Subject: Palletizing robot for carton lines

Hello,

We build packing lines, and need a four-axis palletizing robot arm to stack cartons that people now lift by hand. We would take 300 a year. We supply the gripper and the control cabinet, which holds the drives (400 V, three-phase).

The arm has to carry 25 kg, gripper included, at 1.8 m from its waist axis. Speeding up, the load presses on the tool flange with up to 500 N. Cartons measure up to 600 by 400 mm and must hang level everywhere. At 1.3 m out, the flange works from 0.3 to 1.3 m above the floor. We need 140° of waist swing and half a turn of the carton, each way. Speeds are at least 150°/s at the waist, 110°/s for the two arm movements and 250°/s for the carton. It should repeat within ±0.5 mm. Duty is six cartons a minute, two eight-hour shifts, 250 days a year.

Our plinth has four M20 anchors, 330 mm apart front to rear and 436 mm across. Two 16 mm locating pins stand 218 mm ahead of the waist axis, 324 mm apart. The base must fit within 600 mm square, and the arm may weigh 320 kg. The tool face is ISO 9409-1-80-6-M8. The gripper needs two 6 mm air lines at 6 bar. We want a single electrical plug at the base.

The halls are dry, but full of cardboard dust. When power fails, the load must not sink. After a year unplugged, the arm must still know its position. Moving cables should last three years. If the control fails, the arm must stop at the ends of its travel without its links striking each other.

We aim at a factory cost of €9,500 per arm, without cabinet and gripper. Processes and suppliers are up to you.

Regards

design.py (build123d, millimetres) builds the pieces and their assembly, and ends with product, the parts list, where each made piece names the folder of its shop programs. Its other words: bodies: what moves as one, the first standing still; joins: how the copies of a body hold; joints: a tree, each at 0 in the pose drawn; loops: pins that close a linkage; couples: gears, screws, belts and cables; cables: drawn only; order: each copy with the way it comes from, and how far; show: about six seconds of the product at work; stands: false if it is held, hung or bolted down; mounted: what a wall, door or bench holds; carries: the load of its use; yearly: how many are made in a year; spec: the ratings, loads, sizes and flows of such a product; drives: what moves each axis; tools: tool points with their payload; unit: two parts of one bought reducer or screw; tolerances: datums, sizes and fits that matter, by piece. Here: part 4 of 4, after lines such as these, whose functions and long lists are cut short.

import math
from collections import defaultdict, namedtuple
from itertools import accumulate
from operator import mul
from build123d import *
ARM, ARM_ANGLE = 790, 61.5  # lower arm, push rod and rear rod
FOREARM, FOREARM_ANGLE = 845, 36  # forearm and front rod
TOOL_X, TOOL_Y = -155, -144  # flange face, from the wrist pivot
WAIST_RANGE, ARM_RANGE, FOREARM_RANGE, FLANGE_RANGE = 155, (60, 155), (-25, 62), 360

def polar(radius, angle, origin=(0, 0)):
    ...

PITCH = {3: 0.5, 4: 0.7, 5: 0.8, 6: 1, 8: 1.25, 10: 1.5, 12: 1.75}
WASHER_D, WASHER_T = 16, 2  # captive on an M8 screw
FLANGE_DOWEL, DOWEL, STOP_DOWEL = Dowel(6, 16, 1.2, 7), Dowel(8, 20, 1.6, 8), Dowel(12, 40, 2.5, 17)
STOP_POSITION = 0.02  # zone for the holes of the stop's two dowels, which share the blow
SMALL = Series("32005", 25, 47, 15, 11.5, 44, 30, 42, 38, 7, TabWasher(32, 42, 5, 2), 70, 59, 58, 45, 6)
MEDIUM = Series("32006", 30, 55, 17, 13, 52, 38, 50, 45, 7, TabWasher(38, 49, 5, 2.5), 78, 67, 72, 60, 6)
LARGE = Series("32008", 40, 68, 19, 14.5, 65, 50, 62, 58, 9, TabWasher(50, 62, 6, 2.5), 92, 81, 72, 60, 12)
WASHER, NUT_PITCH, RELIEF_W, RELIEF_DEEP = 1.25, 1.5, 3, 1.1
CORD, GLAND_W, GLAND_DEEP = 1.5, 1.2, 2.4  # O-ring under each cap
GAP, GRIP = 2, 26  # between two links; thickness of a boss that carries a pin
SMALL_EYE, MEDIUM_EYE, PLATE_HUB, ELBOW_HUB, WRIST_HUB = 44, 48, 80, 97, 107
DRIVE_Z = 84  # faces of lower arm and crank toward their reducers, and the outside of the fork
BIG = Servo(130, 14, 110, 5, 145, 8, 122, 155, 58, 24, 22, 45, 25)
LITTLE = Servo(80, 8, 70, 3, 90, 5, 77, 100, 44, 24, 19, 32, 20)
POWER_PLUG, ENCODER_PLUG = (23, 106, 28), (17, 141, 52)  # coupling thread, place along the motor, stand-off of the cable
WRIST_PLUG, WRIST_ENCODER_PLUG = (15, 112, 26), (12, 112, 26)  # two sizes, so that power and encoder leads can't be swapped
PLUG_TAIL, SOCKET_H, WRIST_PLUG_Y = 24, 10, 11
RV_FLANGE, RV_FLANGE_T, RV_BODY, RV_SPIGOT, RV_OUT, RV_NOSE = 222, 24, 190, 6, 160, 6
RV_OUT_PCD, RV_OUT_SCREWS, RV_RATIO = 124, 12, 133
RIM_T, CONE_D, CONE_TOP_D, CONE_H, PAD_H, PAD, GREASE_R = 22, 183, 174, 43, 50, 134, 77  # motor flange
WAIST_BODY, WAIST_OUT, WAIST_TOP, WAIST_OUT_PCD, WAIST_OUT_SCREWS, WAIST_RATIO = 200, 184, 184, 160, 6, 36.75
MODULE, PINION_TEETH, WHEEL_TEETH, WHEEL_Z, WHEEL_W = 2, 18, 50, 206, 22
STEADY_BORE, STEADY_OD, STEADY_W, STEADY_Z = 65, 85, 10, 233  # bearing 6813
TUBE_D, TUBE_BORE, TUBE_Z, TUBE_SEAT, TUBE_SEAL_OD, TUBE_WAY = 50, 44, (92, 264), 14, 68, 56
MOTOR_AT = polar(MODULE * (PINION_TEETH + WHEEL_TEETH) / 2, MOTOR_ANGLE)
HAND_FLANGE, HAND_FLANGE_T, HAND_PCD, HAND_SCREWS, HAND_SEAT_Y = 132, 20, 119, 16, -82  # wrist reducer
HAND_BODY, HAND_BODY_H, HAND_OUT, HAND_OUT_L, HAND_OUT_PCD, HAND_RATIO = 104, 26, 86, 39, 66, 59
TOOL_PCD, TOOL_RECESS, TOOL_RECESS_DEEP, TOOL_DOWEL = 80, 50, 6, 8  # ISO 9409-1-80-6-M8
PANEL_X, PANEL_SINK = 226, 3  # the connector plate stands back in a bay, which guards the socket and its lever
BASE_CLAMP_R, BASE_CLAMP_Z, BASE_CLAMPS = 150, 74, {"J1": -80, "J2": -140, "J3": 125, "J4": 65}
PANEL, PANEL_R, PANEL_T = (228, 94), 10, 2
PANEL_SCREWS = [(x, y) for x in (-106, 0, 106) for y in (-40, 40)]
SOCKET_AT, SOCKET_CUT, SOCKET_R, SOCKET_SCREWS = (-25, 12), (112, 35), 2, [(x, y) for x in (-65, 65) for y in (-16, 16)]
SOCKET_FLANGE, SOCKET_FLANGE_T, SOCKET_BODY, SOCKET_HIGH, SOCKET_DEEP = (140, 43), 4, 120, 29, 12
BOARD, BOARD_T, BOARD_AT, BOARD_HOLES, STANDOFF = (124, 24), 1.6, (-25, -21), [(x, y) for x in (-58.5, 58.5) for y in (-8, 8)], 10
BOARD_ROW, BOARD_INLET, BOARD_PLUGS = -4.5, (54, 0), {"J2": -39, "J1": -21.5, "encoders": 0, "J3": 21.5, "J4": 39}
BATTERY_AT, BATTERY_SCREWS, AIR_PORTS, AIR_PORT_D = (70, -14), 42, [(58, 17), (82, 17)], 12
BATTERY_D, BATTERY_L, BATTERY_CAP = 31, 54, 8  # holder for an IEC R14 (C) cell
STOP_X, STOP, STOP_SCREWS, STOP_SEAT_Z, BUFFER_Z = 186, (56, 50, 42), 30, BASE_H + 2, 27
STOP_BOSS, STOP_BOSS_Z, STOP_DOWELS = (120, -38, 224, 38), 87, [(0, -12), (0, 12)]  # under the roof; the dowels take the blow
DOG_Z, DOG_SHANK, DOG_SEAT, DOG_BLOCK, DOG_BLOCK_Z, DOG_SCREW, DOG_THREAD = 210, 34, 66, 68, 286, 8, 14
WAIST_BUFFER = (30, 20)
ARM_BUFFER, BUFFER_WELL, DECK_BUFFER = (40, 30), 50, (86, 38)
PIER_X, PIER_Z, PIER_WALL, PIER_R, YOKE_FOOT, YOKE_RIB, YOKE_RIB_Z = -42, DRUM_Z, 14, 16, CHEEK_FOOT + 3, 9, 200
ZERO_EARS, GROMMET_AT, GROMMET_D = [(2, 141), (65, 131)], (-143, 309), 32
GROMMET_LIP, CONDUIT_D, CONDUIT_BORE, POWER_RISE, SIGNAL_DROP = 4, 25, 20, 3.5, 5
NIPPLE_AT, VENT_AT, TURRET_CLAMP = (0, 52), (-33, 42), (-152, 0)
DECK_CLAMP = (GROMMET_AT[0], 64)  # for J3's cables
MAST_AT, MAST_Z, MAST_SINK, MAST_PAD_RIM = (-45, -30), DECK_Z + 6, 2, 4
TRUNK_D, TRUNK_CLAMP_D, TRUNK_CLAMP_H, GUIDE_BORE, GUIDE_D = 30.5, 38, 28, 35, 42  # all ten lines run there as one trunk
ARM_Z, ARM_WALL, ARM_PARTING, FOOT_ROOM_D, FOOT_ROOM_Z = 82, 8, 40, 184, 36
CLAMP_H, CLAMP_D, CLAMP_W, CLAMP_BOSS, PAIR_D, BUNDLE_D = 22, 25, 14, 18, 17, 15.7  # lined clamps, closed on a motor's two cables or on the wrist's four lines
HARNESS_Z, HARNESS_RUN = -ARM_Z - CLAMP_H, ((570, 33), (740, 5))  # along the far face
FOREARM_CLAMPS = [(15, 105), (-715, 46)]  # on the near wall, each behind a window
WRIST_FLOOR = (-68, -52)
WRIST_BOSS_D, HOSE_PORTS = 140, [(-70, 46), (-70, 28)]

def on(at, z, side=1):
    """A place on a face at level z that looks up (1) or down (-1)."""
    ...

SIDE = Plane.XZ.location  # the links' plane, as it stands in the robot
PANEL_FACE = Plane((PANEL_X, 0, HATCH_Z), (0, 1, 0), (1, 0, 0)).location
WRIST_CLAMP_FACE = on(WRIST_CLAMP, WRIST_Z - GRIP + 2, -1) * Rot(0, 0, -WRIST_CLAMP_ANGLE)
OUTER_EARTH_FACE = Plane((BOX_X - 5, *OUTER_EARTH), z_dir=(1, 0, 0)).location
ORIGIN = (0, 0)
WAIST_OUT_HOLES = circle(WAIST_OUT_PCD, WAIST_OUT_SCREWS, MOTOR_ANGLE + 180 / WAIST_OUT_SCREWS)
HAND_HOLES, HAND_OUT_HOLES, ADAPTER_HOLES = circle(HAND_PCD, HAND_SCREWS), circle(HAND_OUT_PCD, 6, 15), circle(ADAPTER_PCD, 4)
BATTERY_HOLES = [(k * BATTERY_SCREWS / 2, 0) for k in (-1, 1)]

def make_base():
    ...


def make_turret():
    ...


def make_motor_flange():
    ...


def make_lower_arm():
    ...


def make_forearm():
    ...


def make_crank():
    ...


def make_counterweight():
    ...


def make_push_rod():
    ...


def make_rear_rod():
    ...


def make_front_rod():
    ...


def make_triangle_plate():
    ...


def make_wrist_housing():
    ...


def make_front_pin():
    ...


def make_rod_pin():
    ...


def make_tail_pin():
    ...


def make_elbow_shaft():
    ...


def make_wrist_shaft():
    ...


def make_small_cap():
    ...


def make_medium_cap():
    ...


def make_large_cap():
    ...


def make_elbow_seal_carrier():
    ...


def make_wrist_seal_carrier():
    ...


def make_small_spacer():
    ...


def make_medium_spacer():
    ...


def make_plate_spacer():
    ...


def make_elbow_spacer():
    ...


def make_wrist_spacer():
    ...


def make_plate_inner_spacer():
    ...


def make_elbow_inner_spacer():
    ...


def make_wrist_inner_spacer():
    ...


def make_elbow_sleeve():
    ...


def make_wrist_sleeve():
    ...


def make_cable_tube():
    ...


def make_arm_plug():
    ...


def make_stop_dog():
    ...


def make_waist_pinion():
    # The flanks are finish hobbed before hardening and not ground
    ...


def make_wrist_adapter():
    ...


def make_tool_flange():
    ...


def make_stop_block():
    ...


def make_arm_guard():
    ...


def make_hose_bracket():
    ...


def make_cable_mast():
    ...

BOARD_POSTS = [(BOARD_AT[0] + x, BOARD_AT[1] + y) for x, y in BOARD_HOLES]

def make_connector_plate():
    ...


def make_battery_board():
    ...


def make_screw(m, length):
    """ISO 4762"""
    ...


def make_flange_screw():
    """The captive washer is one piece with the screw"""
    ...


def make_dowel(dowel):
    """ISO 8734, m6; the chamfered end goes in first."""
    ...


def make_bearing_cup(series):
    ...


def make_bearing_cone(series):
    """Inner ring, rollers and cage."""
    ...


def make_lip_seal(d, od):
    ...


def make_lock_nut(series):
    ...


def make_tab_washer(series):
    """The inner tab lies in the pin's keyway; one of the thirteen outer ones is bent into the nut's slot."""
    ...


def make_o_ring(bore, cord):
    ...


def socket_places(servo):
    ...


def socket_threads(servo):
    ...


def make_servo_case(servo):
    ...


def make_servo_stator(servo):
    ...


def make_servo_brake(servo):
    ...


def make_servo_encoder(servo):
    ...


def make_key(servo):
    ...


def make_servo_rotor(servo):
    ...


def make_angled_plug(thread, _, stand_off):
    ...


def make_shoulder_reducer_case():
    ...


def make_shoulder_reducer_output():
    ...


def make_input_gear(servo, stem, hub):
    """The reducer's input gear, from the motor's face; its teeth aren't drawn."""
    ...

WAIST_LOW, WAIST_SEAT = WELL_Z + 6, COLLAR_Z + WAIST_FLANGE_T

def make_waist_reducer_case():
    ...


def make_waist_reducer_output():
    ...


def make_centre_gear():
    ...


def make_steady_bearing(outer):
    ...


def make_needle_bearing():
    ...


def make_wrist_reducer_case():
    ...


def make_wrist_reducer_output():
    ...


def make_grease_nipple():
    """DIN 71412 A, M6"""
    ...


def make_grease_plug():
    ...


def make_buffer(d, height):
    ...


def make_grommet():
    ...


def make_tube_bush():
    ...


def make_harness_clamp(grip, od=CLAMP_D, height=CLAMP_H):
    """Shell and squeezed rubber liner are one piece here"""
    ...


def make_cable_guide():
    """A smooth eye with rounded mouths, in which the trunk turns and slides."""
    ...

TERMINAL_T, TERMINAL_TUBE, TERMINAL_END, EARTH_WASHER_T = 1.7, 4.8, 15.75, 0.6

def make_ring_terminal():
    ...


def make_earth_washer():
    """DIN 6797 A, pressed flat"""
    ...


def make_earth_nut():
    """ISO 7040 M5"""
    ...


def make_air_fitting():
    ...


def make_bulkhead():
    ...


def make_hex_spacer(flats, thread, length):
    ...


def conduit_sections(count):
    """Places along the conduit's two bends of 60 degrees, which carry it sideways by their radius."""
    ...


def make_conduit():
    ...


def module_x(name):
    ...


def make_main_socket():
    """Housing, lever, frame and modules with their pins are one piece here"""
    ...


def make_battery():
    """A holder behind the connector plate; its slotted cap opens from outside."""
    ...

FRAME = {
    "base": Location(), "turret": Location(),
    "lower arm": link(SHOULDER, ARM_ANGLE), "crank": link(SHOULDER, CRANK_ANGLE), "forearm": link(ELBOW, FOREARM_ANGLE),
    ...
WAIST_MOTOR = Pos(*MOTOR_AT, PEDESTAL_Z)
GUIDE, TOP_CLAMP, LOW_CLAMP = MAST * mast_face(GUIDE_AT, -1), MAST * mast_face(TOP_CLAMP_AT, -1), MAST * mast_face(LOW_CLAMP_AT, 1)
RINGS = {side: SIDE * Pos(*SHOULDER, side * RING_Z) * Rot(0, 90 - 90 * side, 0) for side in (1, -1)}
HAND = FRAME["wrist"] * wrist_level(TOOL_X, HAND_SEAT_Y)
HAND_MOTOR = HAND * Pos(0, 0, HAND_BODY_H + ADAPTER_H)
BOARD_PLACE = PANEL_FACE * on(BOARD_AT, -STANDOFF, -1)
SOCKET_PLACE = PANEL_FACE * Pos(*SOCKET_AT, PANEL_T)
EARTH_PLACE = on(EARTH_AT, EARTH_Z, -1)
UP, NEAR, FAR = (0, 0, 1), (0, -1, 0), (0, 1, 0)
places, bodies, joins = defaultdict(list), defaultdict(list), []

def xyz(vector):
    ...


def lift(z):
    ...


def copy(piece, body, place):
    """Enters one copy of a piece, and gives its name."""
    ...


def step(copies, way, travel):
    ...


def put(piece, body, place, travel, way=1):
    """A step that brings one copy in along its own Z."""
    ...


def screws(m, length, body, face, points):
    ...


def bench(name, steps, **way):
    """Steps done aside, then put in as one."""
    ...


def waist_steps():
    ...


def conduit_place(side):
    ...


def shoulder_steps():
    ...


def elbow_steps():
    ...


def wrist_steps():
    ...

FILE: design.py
def panel_steps():
    outside = PANEL_FACE * lift(PANEL_T)
    built = [{"put": [copy("Connector plate", "base", PANEL_FACE)]},
             step([copy("Standoff", "base", PANEL_FACE * Pos(*at, -STANDOFF)) for at in BOARD_POSTS], (-1, 0, 0), 20), screws(3, 6, "base", outside, BOARD_POSTS),
             put("Main socket", "base", SOCKET_PLACE, 30), screws(4, 16, "base", SOCKET_PLACE * lift(SOCKET_FLANGE_T), SOCKET_SCREWS),
             step([copy("Socket nut", "base", SOCKET_PLACE * on(at, -PANEL_T, -1)) for at in SOCKET_SCREWS], (-1, 0, 0), 20),
             put("Battery", "base", PANEL_FACE * Pos(*BATTERY_AT), 20, -1), screws(3, 6, "base", outside * Pos(*BATTERY_AT), BATTERY_HOLES),
             put("Battery board", "base", BOARD_PLACE, 30), screws(3, 6, "base", BOARD_PLACE * lift(BOARD_T), BOARD_HOLES)]
    for at in AIR_PORTS:
        built += [put("Bulkhead", "base", outside * Pos(*at), 30), put("Bulkhead nut", "base", PANEL_FACE * on(at, 0, -1), 30)]
    return [*bench("connector plate", built, **{"from": (1, 0, 0), "travel": 100}), screws(5, 12, "base", outside, PANEL_SCREWS),
            put("Earth washer", "base", OUTER_EARTH_FACE, 20), screws(5, 12, "base", OUTER_EARTH_FACE * lift(EARTH_WASHER_T), [ORIGIN])]


order = waist_steps() + shoulder_steps() + elbow_steps() + wrist_steps() + panel_steps()

# Each cable is threaded down from its motor: a power cable with its crimped contacts bare in a 14 mm draw sleeve, which then click into its module of the main socket;
# an encoder cable with its keyed seven-pole plug (17 mm across the corners), which goes onto the battery board.
# The waist twists the trunk over its upright run of 450 mm, from the bends near the floor through tube and guide to the mast's top clamp. Nothing ties or grips it there, and it is greased.
# Both ends are clamped with J1 at zero. Beyond the top clamp the trunk lies still: it arches over the mast, and is laid a quarter turn on its way down to the low clamp.
POWER_D, SIGNAL_D, HOSE_D, PAIR_BEND, SAG, SPREAD = 10, 7, 6, 36, 54, 1.35  # the lanes lie loosely spread at the tube's foot
TRUNK_BEND, TRUNK_SWERVE, ARCH_R, ARCH_START, LAY_STEPS = 65, [(-4, 289), (-43, 333)], 35, 4, 4  # the swerve takes it round the waist motor's flange
TORSION = "PUR robot cable with spiral screen, rated for torsion of +-360 degrees a metre over 5 million cycles"
POWER_CABLE, WRIST_CABLE = f"{TORSION}, 4 x 1.5 + 2 x 0.5 mm2, 600 V", f"{TORSION}, 4 x 0.5 + 2 x 0.25 mm2, 600 V"
ENCODER_CABLE, AIR_HOSE = f"{TORSION}, 3 pairs of 0.25 mm2", "PU robot air hose 6 x 4, 10 bar, rated for torsion of +-360 degrees a metre"
# Where a motor's cables meet behind the connector plate, height of their bow round the base, and their place and roll in the trunk
Lane = namedtuple("Lane", "meeting level slot roll")
LANES = {"J1": Lane((125, -100, 45), 52, (9.3, -3.4), 78), "J2": Lane((135, -100, 25), 24, (0, -6), 90),
         "J3": Lane((120, 85, 30), 30, (-9.3, -3.4), 102), "J4": Lane((145, 115, 50), 52, (0, 8), 180)}
WIRE_AT, HOSE_AT = (SIGNAL_D / 2, -2.55), (HOSE_D / 2, 3.8)  # in the wrist's bundle
# Between the forearm's last clamp and the wrist's the bundle hangs in a braided sleeve, as a loop that pays out as the forearm rises
WRIST_LOOP = [((-35, 27, -3), (-6, -7, 0)), ((-55, 8, 4), (-7, -4, 5)), ((-74, 9, 26), (-5, 5, 7)), ((-83, 33, 39), (-3, 9, 1))]  # points and headings
WRIST_COIL = [(-108, 128, 48), (-156, 112, 50), (-152, 62, 50), (-145, 44, 50)]  # beyond the clamp it lies still, in a coil beside the motor


def spot(body, *point, frame=None):
    return body, ((frame or FRAME[body]) * Pos(*point)).position


def run(corners, radius):
    """Points and headings along straights between corners, which are rounded to a radius."""
    ways = [(b[1] - a[1]).normalized() for a, b in zip(corners, corners[1:])]
    points = [(*corners[0], ways[0])]
    for (body, at), before, after in zip(corners[1:], ways, ways[1:]):
        half = math.radians(before.get_angle(after)) / 2
        reach = radius * math.tan(half)
        if reach < 2:
            points.append((body, at, (before + after).normalized()))
            continue
        points.append((body, at - before * reach, before))
        if half > 0.4:
            points.append((body, at + (after - before).normalized() * radius * (1 / math.cos(half) - 1), (before + after).normalized()))
        points.append((body, at + after * reach, after))
    return [*points, (*corners[-1], ways[-1])]


def beside(points, across, up, side=Vector(0, 1, 0)):
    """The same run for one line of a bundle, moved sideways without twisting; side is the way across at its end."""
    moved = []
    for body, at, way in reversed(points):
        side = (side - way * side.dot(way)).normalized()
        moved.append((body, at + side * across + side.cross(way) * up, way))
    return moved[::-1]


def led_on(points, straight, corners, radius=20):
    """A line that leaves its bundle: straight on at first, then round corners of its own."""
    body, at, way = points[-1]
    return points[:-1] + run([(body, at), (body, at + way * straight), *corners], radius)


def cable(d, points, finish="black rubber", **more):
    return {"d": d, "finish": finish, **more, "through": [[body, xyz(at), xyz(way)] for body, at, way in points]}


def from_module(name):
    """The start of a cable at its module of the main socket."""
    return [(*spot("base", module_x(name), 0, -SOCKET_DEEP - out, frame=SOCKET_PLACE), Vector(-1, 0, 0)) for out in (0, 20)]


def from_header(name):
    """The start of a cable at its header on the battery board."""
    return [(*spot("base", BOARD_PLUGS[name], BOARD_ROW, BOARD_T + up, frame=BOARD_PLACE), Vector(-1, 0, 0)) for up in (0, 12)]


def in_eye(clamp, along):
    """A point on the axis of a clamp on the mast."""
    return spot("turret", along, 0, TRUNK_CLAMP_H, frame=clamp)


def over_the_mast(x, y):
    """The line at this place in the trunk: up from the waist tube, through guide and top clamp, and down through the low clamp."""
    rise = run([spot("base", 0, 0, TUBE_Z[0]), *[spot("turret", out, MAST_AT[1] + TRUNK_CLAMP_H, z) for out, z in TRUNK_SWERVE], in_eye(TOP_CLAMP, -CLAMP_W)], TRUNK_BEND)
    arch = [TOP_CLAMP * Pos(ARCH_START, 0, TRUNK_CLAMP_H - ARCH_R) * Rot(0, turn, 0) * lift(ARCH_R) for turn in range(0, 181, 45)]
    trunk = rise[1:] + [("turret", at.position, at.x_axis.direction) for at in arch]
    (_, top, down), held = trunk[-1], run([in_eye(LOW_CLAMP, side * CLAMP_W / 2) for side in (1, -1)], 0)
    lay = [beside([("turret", top + (held[0][1] - top) * k / LAY_STEPS, down)], x, -y, Vector(polar(1, -90 * k / LAY_STEPS)))[0][:2] for k in range(LAY_STEPS + 1)]
    return beside(trunk, x, -y, Vector(1, 0, 0)) + run(lay, 0)[1:-1] + beside(held, x, -y, Vector(NEAR))


def through_the_waist(joint, across, up=0):
    """One line of a lane: through a bow that lets the connector plate be drawn out, through its clamp in the base, up the waist tube and over the mast."""
    (meeting, level, slot, roll), angle, low = LANES[joint], BASE_CLAMPS[joint], BASE_CLAMP_Z - CLAMP_H
    bow = [spot("base", *polar(204, turn * math.copysign(1, angle)), level) for turn in range(45, abs(angle) - 15, 30)]
    lane = run([spot("base", *meeting), *bow, spot("base", *polar(204, angle), low), spot("base", *polar(BASE_CLAMP_R - 20, angle), low),
                *[spot("base", SPREAD * slot[0], SPREAD * slot[1], z) for z in (low - SAG, TUBE_Z[0])]], PAIR_BEND)
    return beside(lane, across, up, Vector(polar(1, roll))) + over_the_mast(*polar(up, roll - 90, polar(across, roll, slot)))


def into_plug(body, socket, plug, lead):
    return [spot(body, 0, -PLUG_TAIL - back, plug[2], frame=socket) for back in (lead, 0)]

def motor_cables():
    """Each motor's two cables run as a pair, and leave the trunk under the mast's low clamp."""
    lines, (x, y) = [], DECK_CLAMP
    for joint, side in (("J2", 1), ("J3", -1), ("J1", 0)):
        face = RINGS[side] * lift(PAD_H) if side else WAIST_MOTOR
        for d, plug, socket, row, rise in zip((POWER_D, SIGNAL_D), (POWER_PLUG, ENCODER_PLUG), socket_places(BIG), (-1, 1), (POWER_RISE, -SIGNAL_DROP)):
            waist, z = through_the_waist(joint, rise), GROMMET_AT[1] + rise
            line = from_module(joint) + waist if d == POWER_D else from_header(joint) + waist[1:]
            if side:
                conduit = conduit_place(side)
                aside = Pos(Plane(conduit).to_local_coords(conduit.position + (0, 0, rise)))
                corners = [(x, -64), (x, -PIER_Z - PIER_WALL)] if joint == "J2" else [(-84, -36), (x, y - 22), (x, y + 8)]
                line = led_on(line, line[-1][1].Z - z, [spot("turret", *at, z) for at in corners], PAIR_BEND)
                line += [("turret", (conduit * at * aside).position, (conduit * at).z_axis.direction) for at in conduit_sections(2)] + run(into_plug("turret", face * socket, plug, 8), 0)
            else:
                way = [spot("turret", -18, -124, z), spot("turret", MOTOR_AT[0] + 10 + 6 * row, -124, z)]
                line = led_on(line, 30 + 12 * row, way + into_plug("turret", face * socket, plug, 44 + 26 * row), PAIR_BEND)
            lines.append(cable(d, line, bought=POWER_CABLE if d == POWER_D else ENCODER_CABLE))
    return lines


def wrist_lines():
    """Two cables and two hoses run as one bundle from the base into the wrist."""
    (clamp_x, clamp_y), low = TURRET_CLAMP, DOG_BLOCK_Z + CLAMP_H
    (entry_x, entry_y), (exit_x, exit_y) = FOREARM_CLAMPS
    foot = FOOT_ROOM_Z - CLAMP_H
    body, start, down = over_the_mast(*LANES["J4"].slot)[-1]
    trunk = run([(body, start), (body, start + down * 48), spot("turret", -100, -50, 338), spot("turret", clamp_x + 22, clamp_y, low), spot("turret", clamp_x - 95, clamp_y, low),
                 spot("lower arm", -72, 0, -12), spot("lower arm", -28, 0, foot), spot("lower arm", 40, 0, foot), spot("lower arm", 90, 10, foot + 8), spot("lower arm", 200, 33, 40), spot("lower arm", 455, 33, 20),
                 *[spot("lower arm", *at, HARNESS_Z) for at in (*HARNESS_RUN, (ARM - 10, 0))], spot("forearm", 118, 66, HARNESS_Z), spot("forearm", 100, entry_y, -72),
                 spot("forearm", entry_x + 35, entry_y, 0), spot("forearm", entry_x - 35, entry_y, 0), spot("forearm", -170, 121, 0), spot("forearm", -440, 98, 0), spot("forearm", -640, 66, 0),
                 spot("forearm", exit_x + 20, exit_y, 0), spot("forearm", exit_x - 60, exit_y, 0)], 31)
    trunk += [(*spot("wrist", *at), (SIDE * Pos(*way)).position.normalized()) for at, way in WRIST_LOOP]
    clamp = [spot("wrist", along, 0, CLAMP_H, frame=FRAME["wrist"] * WRIST_CLAMP_FACE) for along in (-8, 12)]
    trunk += run(clamp + [spot("wrist", *at) for at in WRIST_COIL], 24)
    lines = []
    for side, port, hose_port, socket, plug, source in zip((-1, 1), AIR_PORTS, HOSE_PORTS, socket_places(LITTLE), (WRIST_PLUG, WRIST_ENCODER_PLUG), (from_module, from_header)):
        wire, hose = [through_the_waist("J4", side * across, up) + beside(trunk, side * across, up)[2:] for across, up in (WIRE_AT, HOSE_AT)]
        (port_x, port_z), z = hose_port, WRIST_COIL[-1][2] - side * WIRE_AT[0]
        to_plug = [spot("wrist", -100 - 4 * side, 2, z), *into_plug("wrist", HAND_MOTOR * socket, plug, 46 - 12 * side)]
        to_port = [spot("wrist", port_x, -14, port_z), spot("wrist", port_x, WRIST_FLOOR[1] + 16, port_z)]
        lines.append(cable(SIGNAL_D, source("J4") + led_on(wire, 24, to_plug), bought=WRIST_CABLE if plug is WRIST_PLUG else ENCODER_CABLE))
        lines.append(cable(HOSE_D, [(*spot("base", *port, -20, frame=PANEL_FACE), Vector(-1, 0, 0))] + led_on(hose, 48, to_port), "#2f63c8 plastic", bought=AIR_HOSE))
    return lines


def board_leads():
    """The cell's lead to the board, and the lead that takes all four encoders' supply and data on to the main socket."""
    def bow(d, ends, deep, radius):
        return cable(d, run([ends[0], *[spot("base", PANEL_X - deep, at.Y, at.Z) for _, at in ends], ends[1]], radius))

    return [bow(3, [spot("base", *BATTERY_AT, -BATTERY_L, frame=PANEL_FACE), spot("base", *BOARD_INLET, BOARD_T, frame=BOARD_PLACE)], BATTERY_L + 14, 11),
            bow(8, [from_header("encoders")[0][:2], from_module("encoders")[0][:2]], 38, 22)]


def earth_lead():
    terminal = [spot("base", TERMINAL_END + out, 0, TERMINAL_TUBE / 2, frame=EARTH_PLACE) for out in (30, 0)]
    socket = [spot("base", 6 - SOCKET_CUT[0] / 2, 8, -SOCKET_DEEP - out, frame=SOCKET_PLACE) for out in (0, 24)]
    return [cable(4, run([*socket, spot("base", 150, -120, 85), spot("base", 90, -185, 85), *terminal], 16), "#8db600 plastic")]


def at_places(name, piece):
    return [place * piece for place in places[name]]


if __name__ == "__main__":
    assembly = Compound(children=[
        *at_places("Base", make_base()),  # Base
        *at_places("Turret", make_turret()),  # Turret
        *at_places("Motor flange", make_motor_flange()),  # Motor flange
        *at_places("Lower arm", make_lower_arm()),  # Lower arm
        *at_places("Forearm", make_forearm()),  # Forearm
        *at_places("Crank", make_crank()),  # Crank
        *at_places("Counterweight", make_counterweight()),  # Counterweight
        *at_places("Push rod", make_push_rod()),  # Push rod
        *at_places("Rear rod", make_rear_rod()),  # Rear rod
        *at_places("Front rod", make_front_rod()),  # Front rod
        *at_places("Triangle plate", make_triangle_plate()),  # Triangle plate
        *at_places("Wrist housing", make_wrist_housing()),  # Wrist housing
        *at_places("Front pin", make_front_pin()),  # Front pin
        *at_places("Rod pin", make_rod_pin()),  # Rod pin
        *at_places("Crank pin", make_rod_pin()),  # Crank pin
        *at_places("Tail pin", make_tail_pin()),  # Tail pin
        *at_places("Elbow shaft", make_elbow_shaft()),  # Elbow shaft
        *at_places("Wrist shaft", make_wrist_shaft()),  # Wrist shaft
        *at_places("Small cap", make_small_cap()),  # Small cap
        *at_places("Medium cap", make_medium_cap()),  # Medium cap
        *at_places("Large cap", make_large_cap()),  # Large cap
        *at_places("Elbow seal carrier", make_elbow_seal_carrier()),  # Elbow seal carrier
        *at_places("Wrist seal carrier", make_wrist_seal_carrier()),  # Wrist seal carrier
        *at_places("Wrist adapter", make_wrist_adapter()),  # Wrist adapter
        *at_places("Small spacer", make_small_spacer()),  # Small spacer
        *at_places("Medium spacer", make_medium_spacer()),  # Medium spacer
        *at_places("Plate spacer", make_plate_spacer()),  # Plate spacer
        *at_places("Elbow spacer", make_elbow_spacer()),  # Elbow spacer
        *at_places("Wrist spacer", make_wrist_spacer()),  # Wrist spacer
        *at_places("Plate inner spacer", make_plate_inner_spacer()),  # Plate inner spacer
        *at_places("Elbow inner spacer", make_elbow_inner_spacer()),  # Elbow inner spacer
        *at_places("Wrist inner spacer", make_wrist_inner_spacer()),  # Wrist inner spacer
        *at_places("Elbow sleeve", make_elbow_sleeve()),  # Elbow sleeve
        *at_places("Wrist sleeve", make_wrist_sleeve()),  # Wrist sleeve
        *at_places("Cable tube", make_cable_tube()),  # Cable tube
        *at_places("Waist pinion", make_waist_pinion()),  # Waist pinion
        *at_places("Tool flange", make_tool_flange()),  # Tool flange
        *at_places("Stop block", make_stop_block()),  # Stop block
        *at_places("Stop dog", make_stop_dog()),  # Stop dog
        *at_places("Arm plug", make_arm_plug()),  # Arm plug
        *at_places("Arm guard", make_arm_guard()),  # Arm guard
        *at_places("Hose bracket", make_hose_bracket()),  # Hose bracket
        *at_places("Cable mast", make_cable_mast()),  # Cable mast
        *at_places("Connector plate", make_connector_plate()),  # Connector plate
        *at_places("Battery board", make_battery_board()),  # Battery board
        *at_places("Servo case", make_servo_case(BIG)),  # Servo case
        *at_places("Servo stator", make_servo_stator(BIG)),  # Servo stator
        *at_places("Servo rotor", make_servo_rotor(BIG)),  # Servo rotor
        *at_places("Servo brake", make_servo_brake(BIG)),  # Servo brake
        *at_places("Servo encoder", make_servo_encoder(BIG)),  # Servo encoder
        *at_places("Wrist servo case", make_servo_case(LITTLE)),  # Wrist servo case
        *at_places("Wrist servo stator", make_servo_stator(LITTLE)),  # Wrist servo stator
        *at_places("Wrist servo rotor", make_servo_rotor(LITTLE)),  # Wrist servo rotor
        *at_places("Wrist servo brake", make_servo_brake(LITTLE)),  # Wrist servo brake
        *at_places("Wrist servo encoder", make_servo_encoder(LITTLE)),  # Wrist servo encoder
        *at_places("Power plug", make_angled_plug(*POWER_PLUG)),  # Power plug
        *at_places("Encoder plug", make_angled_plug(*ENCODER_PLUG)),  # Encoder plug
        *at_places("Wrist plug", make_angled_plug(*WRIST_PLUG)),  # Wrist plug
        *at_places("Wrist encoder plug", make_angled_plug(*WRIST_ENCODER_PLUG)),  # Wrist encoder plug
        *at_places("Waist reducer case", make_waist_reducer_case()),  # Waist reducer case
        *at_places("Centre gear", make_centre_gear()),  # Centre gear
        *at_places("Waist reducer output", make_waist_reducer_output()),  # Waist reducer output
        *at_places("Shoulder reducer case", make_shoulder_reducer_case()),  # Shoulder reducer case
        *at_places("Shoulder reducer output", make_shoulder_reducer_output()),  # Shoulder reducer output
        *at_places("Input gear", make_input_gear(BIG, 66, 38)),  # Input gear
        *at_places("Wrist reducer case", make_wrist_reducer_case()),  # Wrist reducer case
        *at_places("Wrist reducer output", make_wrist_reducer_output()),  # Wrist reducer output
        *at_places("Wrist input gear", make_input_gear(LITTLE, 26, 32)),  # Wrist input gear
        *at_places("Steady bearing inner", make_steady_bearing(outer=False)),  # Steady bearing inner
        *at_places("Steady bearing outer", make_steady_bearing(outer=True)),  # Steady bearing outer
        *at_places("Needle bearing", make_needle_bearing()),  # Needle bearing
        *at_places("Tube seal", make_lip_seal(TUBE_D, TUBE_SEAL_OD)),  # Tube seal
        *at_places("Bearing 32005 cone", make_bearing_cone(SMALL)),  # Bearing 32005 cone
        *at_places("Bearing 32005 cup", make_bearing_cup(SMALL)),  # Bearing 32005 cup
        *at_places("Lip seal 30", make_lip_seal(SMALL.seal, SMALL.seal_od)),  # Lip seal 30
        *at_places("Lock nut 25", make_lock_nut(SMALL)),  # Lock nut 25
        *at_places("Tab washer 25", make_tab_washer(SMALL)),  # Tab washer 25
        *at_places("O-ring 47", make_o_ring(SMALL.od, CORD)),  # O-ring 47
        *at_places("Bearing 32006 cone", make_bearing_cone(MEDIUM)),  # Bearing 32006 cone
        *at_places("Bearing 32006 cup", make_bearing_cup(MEDIUM)),  # Bearing 32006 cup
        *at_places("Lip seal 38", make_lip_seal(MEDIUM.seal, MEDIUM.seal_od)),  # Lip seal 38
        *at_places("Lock nut 30", make_lock_nut(MEDIUM)),  # Lock nut 30
        *at_places("Tab washer 30", make_tab_washer(MEDIUM)),  # Tab washer 30
        *at_places("O-ring 55", make_o_ring(MEDIUM.od, CORD)),  # O-ring 55
        *at_places("Bearing 32008 cone", make_bearing_cone(LARGE)),  # Bearing 32008 cone
        *at_places("Bearing 32008 cup", make_bearing_cup(LARGE)),  # Bearing 32008 cup
        *at_places("Lip seal 50", make_lip_seal(LARGE.seal, LARGE.seal_od)),  # Lip seal 50
        *at_places("Lock nut 40", make_lock_nut(LARGE)),  # Lock nut 40
        *at_places("Tab washer 40", make_tab_washer(LARGE)),  # Tab washer 40
        *at_places("O-ring 68", make_o_ring(LARGE.od, CORD)),  # O-ring 68
        *at_places("O-ring 110", make_o_ring(BIG.pilot, 2)),  # O-ring 110
        *at_places("O-ring 135", make_o_ring(135, 2)),  # O-ring 135
        *at_places("O-ring 145", make_o_ring(145, 2)),  # O-ring 145
        *at_places("O-ring 191", make_o_ring(191, 2)),  # O-ring 191
        *at_places("O-ring 208", make_o_ring(208, 2)),  # O-ring 208
        *at_places("Key 25", make_key(BIG)),  # Key 25
        *at_places("Key 20", make_key(LITTLE)),  # Key 20
        *at_places("Grease nipple", make_grease_nipple()),  # Grease nipple
        *at_places("Grease plug", make_grease_plug()),  # Grease plug
        *at_places("Buffer", make_buffer(*WAIST_BUFFER)),  # Buffer
        *at_places("Arm buffer", make_buffer(*ARM_BUFFER)),  # Arm buffer
        *at_places("Grommet", make_grommet()),  # Grommet
        *at_places("Conduit", make_conduit()),  # Conduit
        *at_places("Harness clamp", make_harness_clamp(PAIR_D)),  # Harness clamp
        *at_places("Bundle clamp", make_harness_clamp(BUNDLE_D)),  # Bundle clamp
        *at_places("Trunk clamp", make_harness_clamp(TRUNK_D, TRUNK_CLAMP_D, TRUNK_CLAMP_H)),  # Trunk clamp
        *at_places("Cable guide", make_cable_guide()),  # Cable guide
        *at_places("Air fitting", make_air_fitting()),  # Air fitting
        *at_places("Bulkhead", make_bulkhead()),  # Bulkhead
        *at_places("Bulkhead nut", make_hex_spacer(15, AIR_PORT_D, 2.5)),  # Bulkhead nut
        *at_places("Standoff", make_hex_spacer(5.5, 3, STANDOFF)),  # Standoff
        *at_places("Main socket", make_main_socket()),  # Main socket
        *at_places("Socket nut", make_hex_spacer(7, 4, 3.2)),  # Socket nut
        *at_places("Battery", make_battery()),  # Battery
        *at_places("Earth terminal", make_ring_terminal()),  # Earth terminal
        *at_places("Earth washer", make_earth_washer()),  # Earth washer
        *at_places("Earth nut", make_earth_nut()),  # Earth nut
        *at_places("Tube bush", make_tube_bush()),  # Tube bush
        *at_places("Dowel 6", make_dowel(FLANGE_DOWEL)),  # Dowel 6
        *at_places("Dowel 8", make_dowel(DOWEL)),  # Dowel 8
        *at_places("Dowel 12", make_dowel(STOP_DOWEL)),  # Dowel 12
        *at_places("Flange screw", make_flange_screw()),  # Flange screw
        *at_places("Screw M10x40", make_screw(10, 40)),  # Screw M10x40
        *at_places("Screw M10x55", make_screw(10, 55)),  # Screw M10x55
        *at_places("Screw M12x100", make_screw(12, 100)),  # Screw M12x100
        *at_places("Screw M12x90", make_screw(12, 90)),  # Screw M12x90
        *at_places("Screw M4x16", make_screw(4, 16)),  # Screw M4x16
        *at_places("Screw M5x12", make_screw(5, 12)),  # Screw M5x12
        *at_places("Screw M12x30", make_screw(12, 30)),  # Screw M12x30
        *at_places("Screw M8x20", make_screw(8, 20)),  # Screw M8x20
        *at_places("Screw M6x80", make_screw(6, 80)),  # Screw M6x80
        *at_places("Screw M8x30", make_screw(8, 30)),  # Screw M8x30
        *at_places("Screw M6x70", make_screw(6, 70)),  # Screw M6x70
        *at_places("Screw M4x12", make_screw(4, 12)),  # Screw M4x12
        *at_places("Screw M5x30", make_screw(5, 30)),  # Screw M5x30
        *at_places("Screw M6x40", make_screw(6, 40)),  # Screw M6x40
        *at_places("Screw M5x20", make_screw(5, 20)),  # Screw M5x20
        *at_places("Screw M5x25", make_screw(5, 25)),  # Screw M5x25
        *at_places("Screw M6x25", make_screw(6, 25)),  # Screw M6x25
        *at_places("Screw M4x30", make_screw(4, 30)),  # Screw M4x30
        *at_places("Screw M6x16", make_screw(6, 16)),  # Screw M6x16
        *at_places("Screw M3x6", make_screw(3, 6)),  # Screw M3x6
    ])

# ================================================================ product
ORANGE, BLACK, ANODISED, BLACKENED = "#e8330d paint", "#161616 paint", "black anodised", "blackened steel"
# Before machining, iron castings are stress relieved and aluminium ones heat treated to T6; the 42CrMo4 bar comes quenched and tempered
IRON, ALLOY, BAR, PIN_STEEL, STEEL = "cast iron", "aluminium A356", "aluminium 6061-T6", "alloy steel 42CrMo4", "steel C45"
WAIST_REDUCER = "hollow cycloidal reducer 250 mm with centre gear, 36.75 to 1, 980 N m, angular contact bearings built in"
SHOULDER_REDUCER = "cycloidal reducer 222 mm with input gear, 133 to 1, 1000 N m, angular contact bearings built in"
WRIST_REDUCER = "sealed cycloidal reducer 132 mm with input gear, 59 to 1, 60 N m, angular contact bearings built in"


def made(name, material, finish):
    return {name: {"folder": name.lower().replace(" ", "_"), "material": material, "finish": finish}}


def bought(name, sold_as, material, finish, grams, threads=(), **more):
    return {name: {"bought": sold_as, "material": material, "finish": finish, "grams": grams, **({"threads": list(threads)} if threads else {}), **more}}


def threads(d, depth, face=Location(), points=(ORIGIN,), pitch=None, male=False):
    return [{"male": male, "d": d, "pitch": pitch or PITCH[d], "from": xyz((face * Pos(*at)).position), "to": xyz((face * Pos(*at, -depth)).position)} for at in points]


def servo_pieces(name, servo, sold_as, grams):
    sockets = [t for at, d in zip(socket_places(servo), socket_threads(servo)) for t in threads(d, SOCKET_H, at * lift(SOCKET_H), pitch=1, male=True)]
    return {**bought(f"{name} case", sold_as, "aluminium", BLACK, grams[0], sockets), **bought(f"{name} stator", sold_as, "electrical steel and copper", "copper", grams[1]),
            **bought(f"{name} rotor", sold_as, "steel", "bright steel", grams[2], threads(6, 18, on(ORIGIN, -servo.shaft_l, -1))),
            **bought(f"{name} brake", sold_as, "steel", "zinc steel", grams[3]), **bought(f"{name} encoder", sold_as, "plastic", "green plastic", grams[4])}


def pivot_pieces(series, grams):
    bearing, size = f"taper roller bearing {series.name}, {series.bore} x {series.od} x {series.width}", series.bore // 5
    return {**bought(f"Bearing {series.name} cone", bearing, "bearing steel 100Cr6", "ground steel", grams[0]), **bought(f"Bearing {series.name} cup", bearing, "bearing steel 100Cr6", "ground steel", grams[1]),
            **bought(f"Lip seal {series.seal}", f"rotary shaft seal {series.seal} x {series.seal_od} x 7, type A, nbr", "rubber NBR", "black rubber", grams[2]),
            **bought(f"Lock nut {series.bore}", f"slotted lock nut DIN 981 KM{size}, M{series.bore}x1.5", "steel", "bright steel", grams[3], threads(series.bore, series.nut, lift(series.nut), pitch=NUT_PITCH)),
            **bought(f"Tab washer {series.bore}", f"tab washer DIN 5406 MB{size}", "steel", "bright steel", grams[4]), f"O-ring {series.od}": {"bought": f"ORING {series.od}x{CORD}"}}


def stop_dowel_holes(x, z, deep):
    """Both holes are reamed in one set-up; the seat and the first hole are the datums for the second."""
    holes = [[x + u, v, z + deep] for u, v in STOP_DOWELS]
    return {"datums": [[x, 0, z], holes[0]], "features": [{"at": at, "size": "H7", "position": STOP_POSITION} for at in holes]}


def hinge(name, base, moves, place, way=NEAR, **more):
    return {"name": name, "type": "hinge", "on": base, "moves": moves, "at": xyz(place.position), "axis": list(way), **more}


def loop(first, second, place):
    return {"between": [first, second], "at": xyz(place.position), "axis": list(NEAR)}


def pose(seconds, waist, arm, forearm, flange):
    return {"move": {"J1": waist, "J2": arm, "J3": forearm, "J4": flange}, "seconds": seconds}


product = {
    "name": "Four-axis palletizing robot, 25 kg",
    "yearly": 300,
    "pieces": {
        **made("Base", IRON, BLACK), **made("Turret", "ductile iron EN-GJS-500-7", ORANGE), **made("Motor flange", ALLOY, ORANGE), **made("Lower arm", ALLOY, ORANGE),
        **made("Forearm", ALLOY, ORANGE), **made("Crank", "ductile iron", ORANGE), **made("Counterweight", IRON, BLACK), **made("Push rod", ALLOY, ORANGE),
        **made("Rear rod", ALLOY, ORANGE), **made("Front rod", ALLOY, ORANGE), **made("Triangle plate", ALLOY, ORANGE), **made("Wrist housing", ALLOY, ORANGE),
        **made("Front pin", PIN_STEEL, BLACKENED), **made("Rod pin", PIN_STEEL, BLACKENED), **made("Crank pin", PIN_STEEL, ORANGE),
        **made("Tail pin", PIN_STEEL, BLACKENED), **made("Elbow shaft", PIN_STEEL, BLACKENED), **made("Wrist shaft", PIN_STEEL, BLACKENED),
        **made("Small cap", BAR, ANODISED), **made("Medium cap", BAR, ANODISED), **made("Large cap", BAR, ANODISED),
        **made("Elbow seal carrier", BAR, ANODISED), **made("Wrist seal carrier", BAR, ANODISED), **made("Wrist adapter", BAR, ANODISED),
        **made("Small spacer", STEEL, "bright steel"), **made("Medium spacer", STEEL, "bright steel"), **made("Plate spacer", STEEL, "bright steel"),
        **made("Elbow spacer", STEEL, "bright steel"), **made("Wrist spacer", STEEL, "bright steel"),
        **made("Plate inner spacer", STEEL, "bright steel"), **made("Elbow inner spacer", STEEL, "bright steel"), **made("Wrist inner spacer", STEEL, "bright steel"),
        **made("Elbow sleeve", STEEL, ORANGE), **made("Wrist sleeve", STEEL, BLACKENED), **made("Cable tube", STEEL, "ground steel"),
        **made("Waist pinion", "case-hardening steel 16MnCr5", "ground steel"), **made("Tool flange", STEEL, BLACKENED),
        **made("Stop block", STEEL, BLACKENED), **made("Stop dog", "structural steel S355", BLACKENED), **made("Arm plug", "acetal (POM)", "black plastic"),
        **made("Arm guard", "acetal (POM)", "black plastic"), **made("Hose bracket", "steel DC01", "brass"), **made("Connector plate", "steel DC01", BLACK),
        **made("Cable mast", "mild steel S235", "zinc steel"), **made("Battery board", "FR4", "green plastic"),
        **servo_pieces("Servo", BIG, "AC servo motor 130 mm, 400 V, 3 kW, 9.5 N m, 3000 rpm, with shaft seal, 24 V brake of 16 N m and 17-bit absolute encoder", (2100, 4000, 1750, 1600, 50)),
        **servo_pieces("Wrist servo", LITTLE, "AC servo motor 80 mm, 400 V, 750 W, 2.4 N m, 3000 rpm, with shaft seal, 24 V brake of 3.2 N m and 17-bit absolute encoder", (700, 900, 500, 350, 30)),
        **bought("Power plug", "keyed angled servo power plug M23, 6 pins, 630 V, 28 A", "zinc", BLACK, 110, threads(POWER_PLUG[0], 9, lift(SOCKET_H), pitch=1)),
        **bought("Encoder plug", "keyed angled encoder plug M17, 9 pins", "zinc", BLACK, 70, threads(ENCODER_PLUG[0], 9, lift(SOCKET_H), pitch=1)),
        **bought("Wrist plug", "keyed angled servo power plug M15, 6 pins, 630 V, 14 A", "zinc", BLACK, 45, threads(WRIST_PLUG[0], 9, lift(SOCKET_H), pitch=1)),
        **bought("Wrist encoder plug", "angled encoder plug M12, A-coded, 8 pins", "zinc", BLACK, 30, threads(WRIST_ENCODER_PLUG[0], 9, lift(SOCKET_H), pitch=1)),
        **bought("Waist reducer case", WAIST_REDUCER, "alloy steel", BLACK, 5200), **bought("Centre gear", WAIST_REDUCER, "case-hardened steel", "ground steel", 1500),
        **bought("Waist reducer output", WAIST_REDUCER, "alloy steel", "bright steel", 12800, threads(12, 24, lift(WAIST_TOP), WAIST_OUT_HOLES)),
        **bought("Shoulder reducer case", SHOULDER_REDUCER, "alloy steel", "grey steel", 4700), **bought("Shoulder reducer output", SHOULDER_REDUCER, "alloy steel", "bright steel", 8000),
        **bought("Input gear", SHOULDER_REDUCER, "case-hardened steel", "ground steel", 380),
        **bought("Wrist reducer case", WRIST_REDUCER, "alloy steel", "bright steel", 1450, threads(4, 11, lift(HAND_BODY_H), ADAPTER_HOLES)),
        **bought("Wrist reducer output", WRIST_REDUCER, "alloy steel", "bright steel", 1750, threads(6, 15, on(ORIGIN, -HAND_OUT_L, -1), HAND_OUT_HOLES)),
        **bought("Wrist input gear", WRIST_REDUCER, "case-hardened steel", "ground steel", 170),
        **bought("Steady bearing inner", "deep groove ball bearing 6813, 65 x 85 x 10", "bearing steel 100Cr6", "ground steel", 65),
        **bought("Steady bearing outer", "deep groove ball bearing 6813, 65 x 85 x 10", "bearing steel 100Cr6", "ground steel", 65),
        # Cup, needles and seals are one piece here
        **bought("Needle bearing", "drawn cup needle bearing HK4520-2RS, 45 x 52 x 20, sealed", "case-hardened steel", "bright steel", 68),
        **bought("Tube seal", "rotary shaft seal 50 x 68 x 7, type A, nbr", "rubber NBR", "black rubber", 24),
        **pivot_pieces(SMALL, (74, 36, 10, 25, 6)), **pivot_pieces(MEDIUM, (113, 57, 13, 43, 8)), **pivot_pieces(LARGE, (181, 89, 16, 85, 12)),
        **{f"O-ring {bore}": {"bought": f"ORING {bore}x2"} for bore in (BIG.pilot, 135, 145, RV_BODY + 1, 208)},
        **bought("Key 25", "parallel key DIN6885 A 6 x 6 x 25, steel C45", STEEL, "bright steel", 7), **bought("Key 20", "parallel key DIN6885 A 6 x 6 x 20, steel C45", STEEL, "bright steel", 5),
        **bought("Grease nipple", "grease nipple M6, DIN 71412 A, straight", "zinc steel", "zinc steel", 3, threads(6, 5.5, male=True)),
        **bought("Grease plug", "taper screw plug DIN906 M10x1, steel, hexagon socket 5", "steel", BLACKENED, 4, threads(10, 8, pitch=1, male=True)),
        **bought("Buffer", "polyurethane stop buffer 30 x 20 on a steel plate, stud M8 x 10", "polyurethane rubber", "black rubber", 28, threads(8, 10, male=True)),
        **bought("Arm buffer", "polyurethane stop buffer 40 x 30, 90 Shore A, on a steel plate, stud M8 x 10", "polyurethane rubber", "black rubber", 65, threads(8, 10, male=True)),
        **bought("Grommet", "split rubber grommet for a 32 mm hole, 32 x 24.5, 17 mm wall", "rubber", "black rubber", 9),
        **bought("Conduit", "slit corrugated cable conduit 25 x 20, cut to 160", "PA6", "black plastic", 14),
        **bought("Harness clamp", "hinged strain-relief clamp with ribbed rubber liner, 15 mm free, grips 16 to 18 mm, on a stud M6 x 8", "PA6", "black plastic", 12, threads(6, 8, male=True)),
        **bought("Bundle clamp", "hinged strain-relief clamp with ribbed rubber liner, 13.5 mm free, grips 14.5 to 16.5 mm, on a stud M6 x 8", "PA6", "black plastic", 12, threads(6, 8, male=True)),
        **bought("Trunk clamp", "hinged strain-relief clamp with ribbed rubber liner, 27 mm free, grips 29 to 31 mm, on a stud M6 x 8", "PA6", "black plastic", 16, threads(6, 8, male=True)),
        **bought("Cable guide", "hinged cable guide eye with a smooth 35 mm bore and rounded mouths, on a stud M6 x 8", "PA6", "black plastic", 14, threads(6, 8, male=True)),
        **bought("Tube bush", "push-in conduit end bush with rounded mouth, for a 44 mm bore", "PA6", "black plastic", 7),
        **{f"Dowel {d}": {"bought": f"hardened dowel pin {d} m6 x {length}, steel, ISO 8734", "material": "hardened steel, 60 HRC", "finish": "ground steel", "grams": grams}
           for (d, length, *_), grams in ((FLANGE_DOWEL, 3.5), (DOWEL, 8), (STOP_DOWEL, 35))},
        **bought("Flange screw", "socket cap screw M8x55, class 12.9, with captive hardened washer 16 x 2", "steel", BLACKENED, 30, threads(8, 55 - WASHER_T, male=True)),
        **bought("Air fitting", "push-in pneumatic fitting M8, 6 mm tube, straight, 10 bar", "brass", "nickel", 9, threads(8, 7, male=True)),
        **bought("Bulkhead", "push-in bulkhead union M12x1, 6 mm tube, 10 bar", "brass", "nickel", 20, threads(AIR_PORT_D, 22, pitch=1, male=True)),
        **bought("Bulkhead nut", "backing nut M12x1 for a push-in bulkhead union", "brass", "nickel", 2, threads(AIR_PORT_D, 2.5, lift(2.5), pitch=1)),
        **bought("Standoff", "hexagon standoff M3 x 10, female-female, 5.5 across flats, brass", "brass", "brass", 2, threads(3, STANDOFF, lift(STANDOFF))),
        **bought("Main socket", "keyed heavy rectangular panel socket 24 B with locking lever and earthed frame: four crimp modules of 3 x 40 A + 4 x 10 A, 830 V, one of 25 signal contacts, one blank",
                 "aluminium", "dark grey paint", 380), "Socket nut": {"bought": "ISO4032 M4"},
        # Holder, cap and cell are one piece here
        **bought("Battery", "encoder backup battery 3.6 V 8.5 Ah, primary, size C, in a panel holder with screw cap, lead and plug", "plastic", "black plastic", 80, threads(3, 6, points=BATTERY_HOLES)),
        **bought("Earth washer", "toothed lock washer DIN 6797 A 5.3", "spring steel", "zinc steel", 0.2),
        **bought("Earth terminal", "bare ring terminal 4 mm2, M5", "copper, tinned", "tin", 1.5), "Earth nut": {"bought": "ISO7040 M5"},
        # Screws are class 12.9, tightened by torque (M4 to 3 N m, M6 to 12 N m, for the aluminium) and set with medium threadlocker; plugs and air fittings get thread sealant
        **{name: {"bought": name.replace("Screw", "ISO4762"), "finish": BLACKENED} for name in places if name.startswith("Screw")},
    },
    "bodies": dict(bodies),
    # Pressed bearing cones are 0.02 tight, the needle cup 0.06; dowels (m6) and lip seals come oversize, and are drawn at the size of their bores
    "joins": joins,

    "joints": [
        hinge("J1", "base", "turret", lift(WAIST_SEAT), UP, range=[-WAIST_RANGE, WAIST_RANGE]),
        hinge("J2", "turret", "lower arm", RINGS[1] * lift(-30), range=[end - ARM_ANGLE for end in ARM_RANGE]),
        # The controller keeps the angle between the arms within 24 to 170 degrees, and the tool above the floor; that is given as J2 standing upright first
        hinge("J3", "turret", "crank", RINGS[-1] * lift(-30), range=[end - FOREARM_ANGLE for end in FOREARM_RANGE], after={"J2": 90 - ARM_ANGLE}),
        hinge("elbow", "lower arm", "forearm", FRAME["forearm"]),
        hinge("crank pivot", "crank", "push rod", FRAME["push rod"]),
        hinge("plate pivot", "lower arm", "plate", FRAME["plate"] * lift(DRIVE_Z + GAP + PLATE_HUB / 2)),
        hinge("lug pivot", "turret", "rear rod", FRAME["rear rod"]),
        hinge("wrist pivot", "forearm", "wrist", FRAME["wrist"]),
        hinge("front pivot", "plate", "front rod", FRAME["front rod"] * Pos(FOREARM, 0)),
        hinge("J4", "wrist", "flange", HAND, UP, range=[-FLANGE_RANGE, FLANGE_RANGE]),
        hinge("centre gear", "turret", "centre gear", lift(STEADY_Z), UP),
        hinge("J1 rotor", "turret", "J1 rotor", WAIST_MOTOR, UP),
        hinge("J2 rotor", "turret", "J2 rotor", RINGS[1] * lift(PAD_H)),
        hinge("J3 rotor", "turret", "J3 rotor", RINGS[-1] * lift(PAD_H)),
        hinge("J4 rotor", "wrist", "J4 rotor", HAND_MOTOR, UP),
    ],
    "loops": [loop("push rod", "forearm", FRAME["push rod"] * Pos(ARM, 0)), loop("rear rod", "plate", FRAME["rear rod"] * Pos(ARM, 0)), loop("front rod", "wrist", FRAME["front rod"])],
    "couples": [
        # The motor rides on the reducer's output, which takes one turn off its ratio: 99.3 to 1 in all
        {"follows": "centre gear", "drive": "J1", "ratio": WAIST_RATIO - 1, "between": ["Centre gear-1", "Waist reducer output-1"], "unit": True},
        {"follows": "J1 rotor", "drive": "centre gear", "ratio": -WHEEL_TEETH / PINION_TEETH, "between": ["Waist pinion-1", "Centre gear-1"]},
        {"follows": "J2 rotor", "drive": "J2", "ratio": RV_RATIO, "between": ["Input gear-1", "Shoulder reducer output-1"], "unit": True},
        {"follows": "J3 rotor", "drive": "J3", "ratio": RV_RATIO, "between": ["Input gear-2", "Shoulder reducer output-2"], "unit": True},
        {"follows": "J4 rotor", "drive": "J4", "ratio": HAND_RATIO, "between": ["Wrist input gear-1", "Wrist reducer output-1"], "unit": True},
    ],
    # At 85% efficiency the motors give 802, 1074, 1074 and 120 N m at 181, 135, 135 and 305 degrees a second, and three times the torque at peak
    "drives": [
        {"joint": "J1", "by": ["Servo stator-1", "Servo rotor-1"], "rated": 800, "peak": 2000, "speed": 175, "brake": True},
        {"joint": "J2", "by": ["Servo stator-2", "Servo rotor-2"], "rated": 1000, "peak": 2500, "speed": 135, "brake": True},
        {"joint": "J3", "by": ["Servo stator-3", "Servo rotor-3"], "rated": 800, "peak": 2000, "speed": 123, "brake": True},
        {"joint": "J4", "by": ["Wrist servo stator-1", "Wrist servo rotor-1"], "rated": 60, "peak": 150, "speed": 300, "brake": True},
    ],
    "tools": [{"on": "Tool flange-1", "at": xyz((HAND * lift(TOOL_Y - HAND_SEAT_Y)).position), "payload_kg": 25}],
    # Rails, all from the cabinet through the main socket; the cabinet holds the isolator, the fuses, the four drives, the stop buttons and the safety relay that takes away torque and brake supply:
    #   400 V three-phase from drives 1 to 3, 8 A rated, 24 A peak: a 10 mm cable (4 x 1.5 + 2 x 0.5 mm2) to each power plug of J1, J2, J3
    #   400 V three-phase from drive 4, 2 A rated, 6 A peak: a 7 mm cable (4 x 0.5 + 2 x 0.25 mm2) to the wrist plug (M15)
    #   24 V from each drive's brake output, 0.9 A (0.4 A on J4): the pair in that motor's power cable
    #   5 V from each drive's encoder input, 0.15 A: an 8 mm lead of 20 cores to the battery board, and from its four headers a 7 mm screened cable to each encoder plug and to the wrist encoder plug (M12)
    #   3.6 V from the battery through the battery board's fuse and diode, 0.4 mA, for 2.4 years switched off: a 3 mm lead to the board, then pins 6 and 7 of each header and a pair in each encoder cable
    #   earth: from the socket's earth contact a 4 mm2 lead to the base's stud, on a milled, unpainted pad, and a core in every power cable; the cell's earth strap goes under the screw on the base's rear
    # Air at 6 bar for the gripper: two 6 mm hoses from the bulkheads to the wrist's fittings, given as cables
    "cables": motor_cables() + wrist_lines() + board_leads() + earth_lead(),
    "order": order,
    "tolerances": {"Base": stop_dowel_holes(STOP_X, STOP_SEAT_Z, -STOP_DOWEL.d), "Stop block": stop_dowel_holes(0, 0, STOP_DOWEL.d)},
    "show": [pose(1.3, 50, 55, -4, 0), pose(0.9, 50, 25, -45, 0), pose(1.6, -110, 30, -45, 180), pose(1.0, -110, 75, 0, 180), pose(0.8, -110, 30, -25, 180), pose(1.3, 0, 0, 0, 0)],
    "carries": [{"on": ["Tool flange-1"], "newtons": 250}],
    "stands": False,
    "mounted": ["Base-1"],
    "spec": {"grams": 282000, "volts": 400, "mates": [["Tool flange-1", f"PCD {TOOL_PCD}"]], "loads": [{"on": "Tool flange-1", "newtons": 500, "way": [0, 0, -1]}]},
}
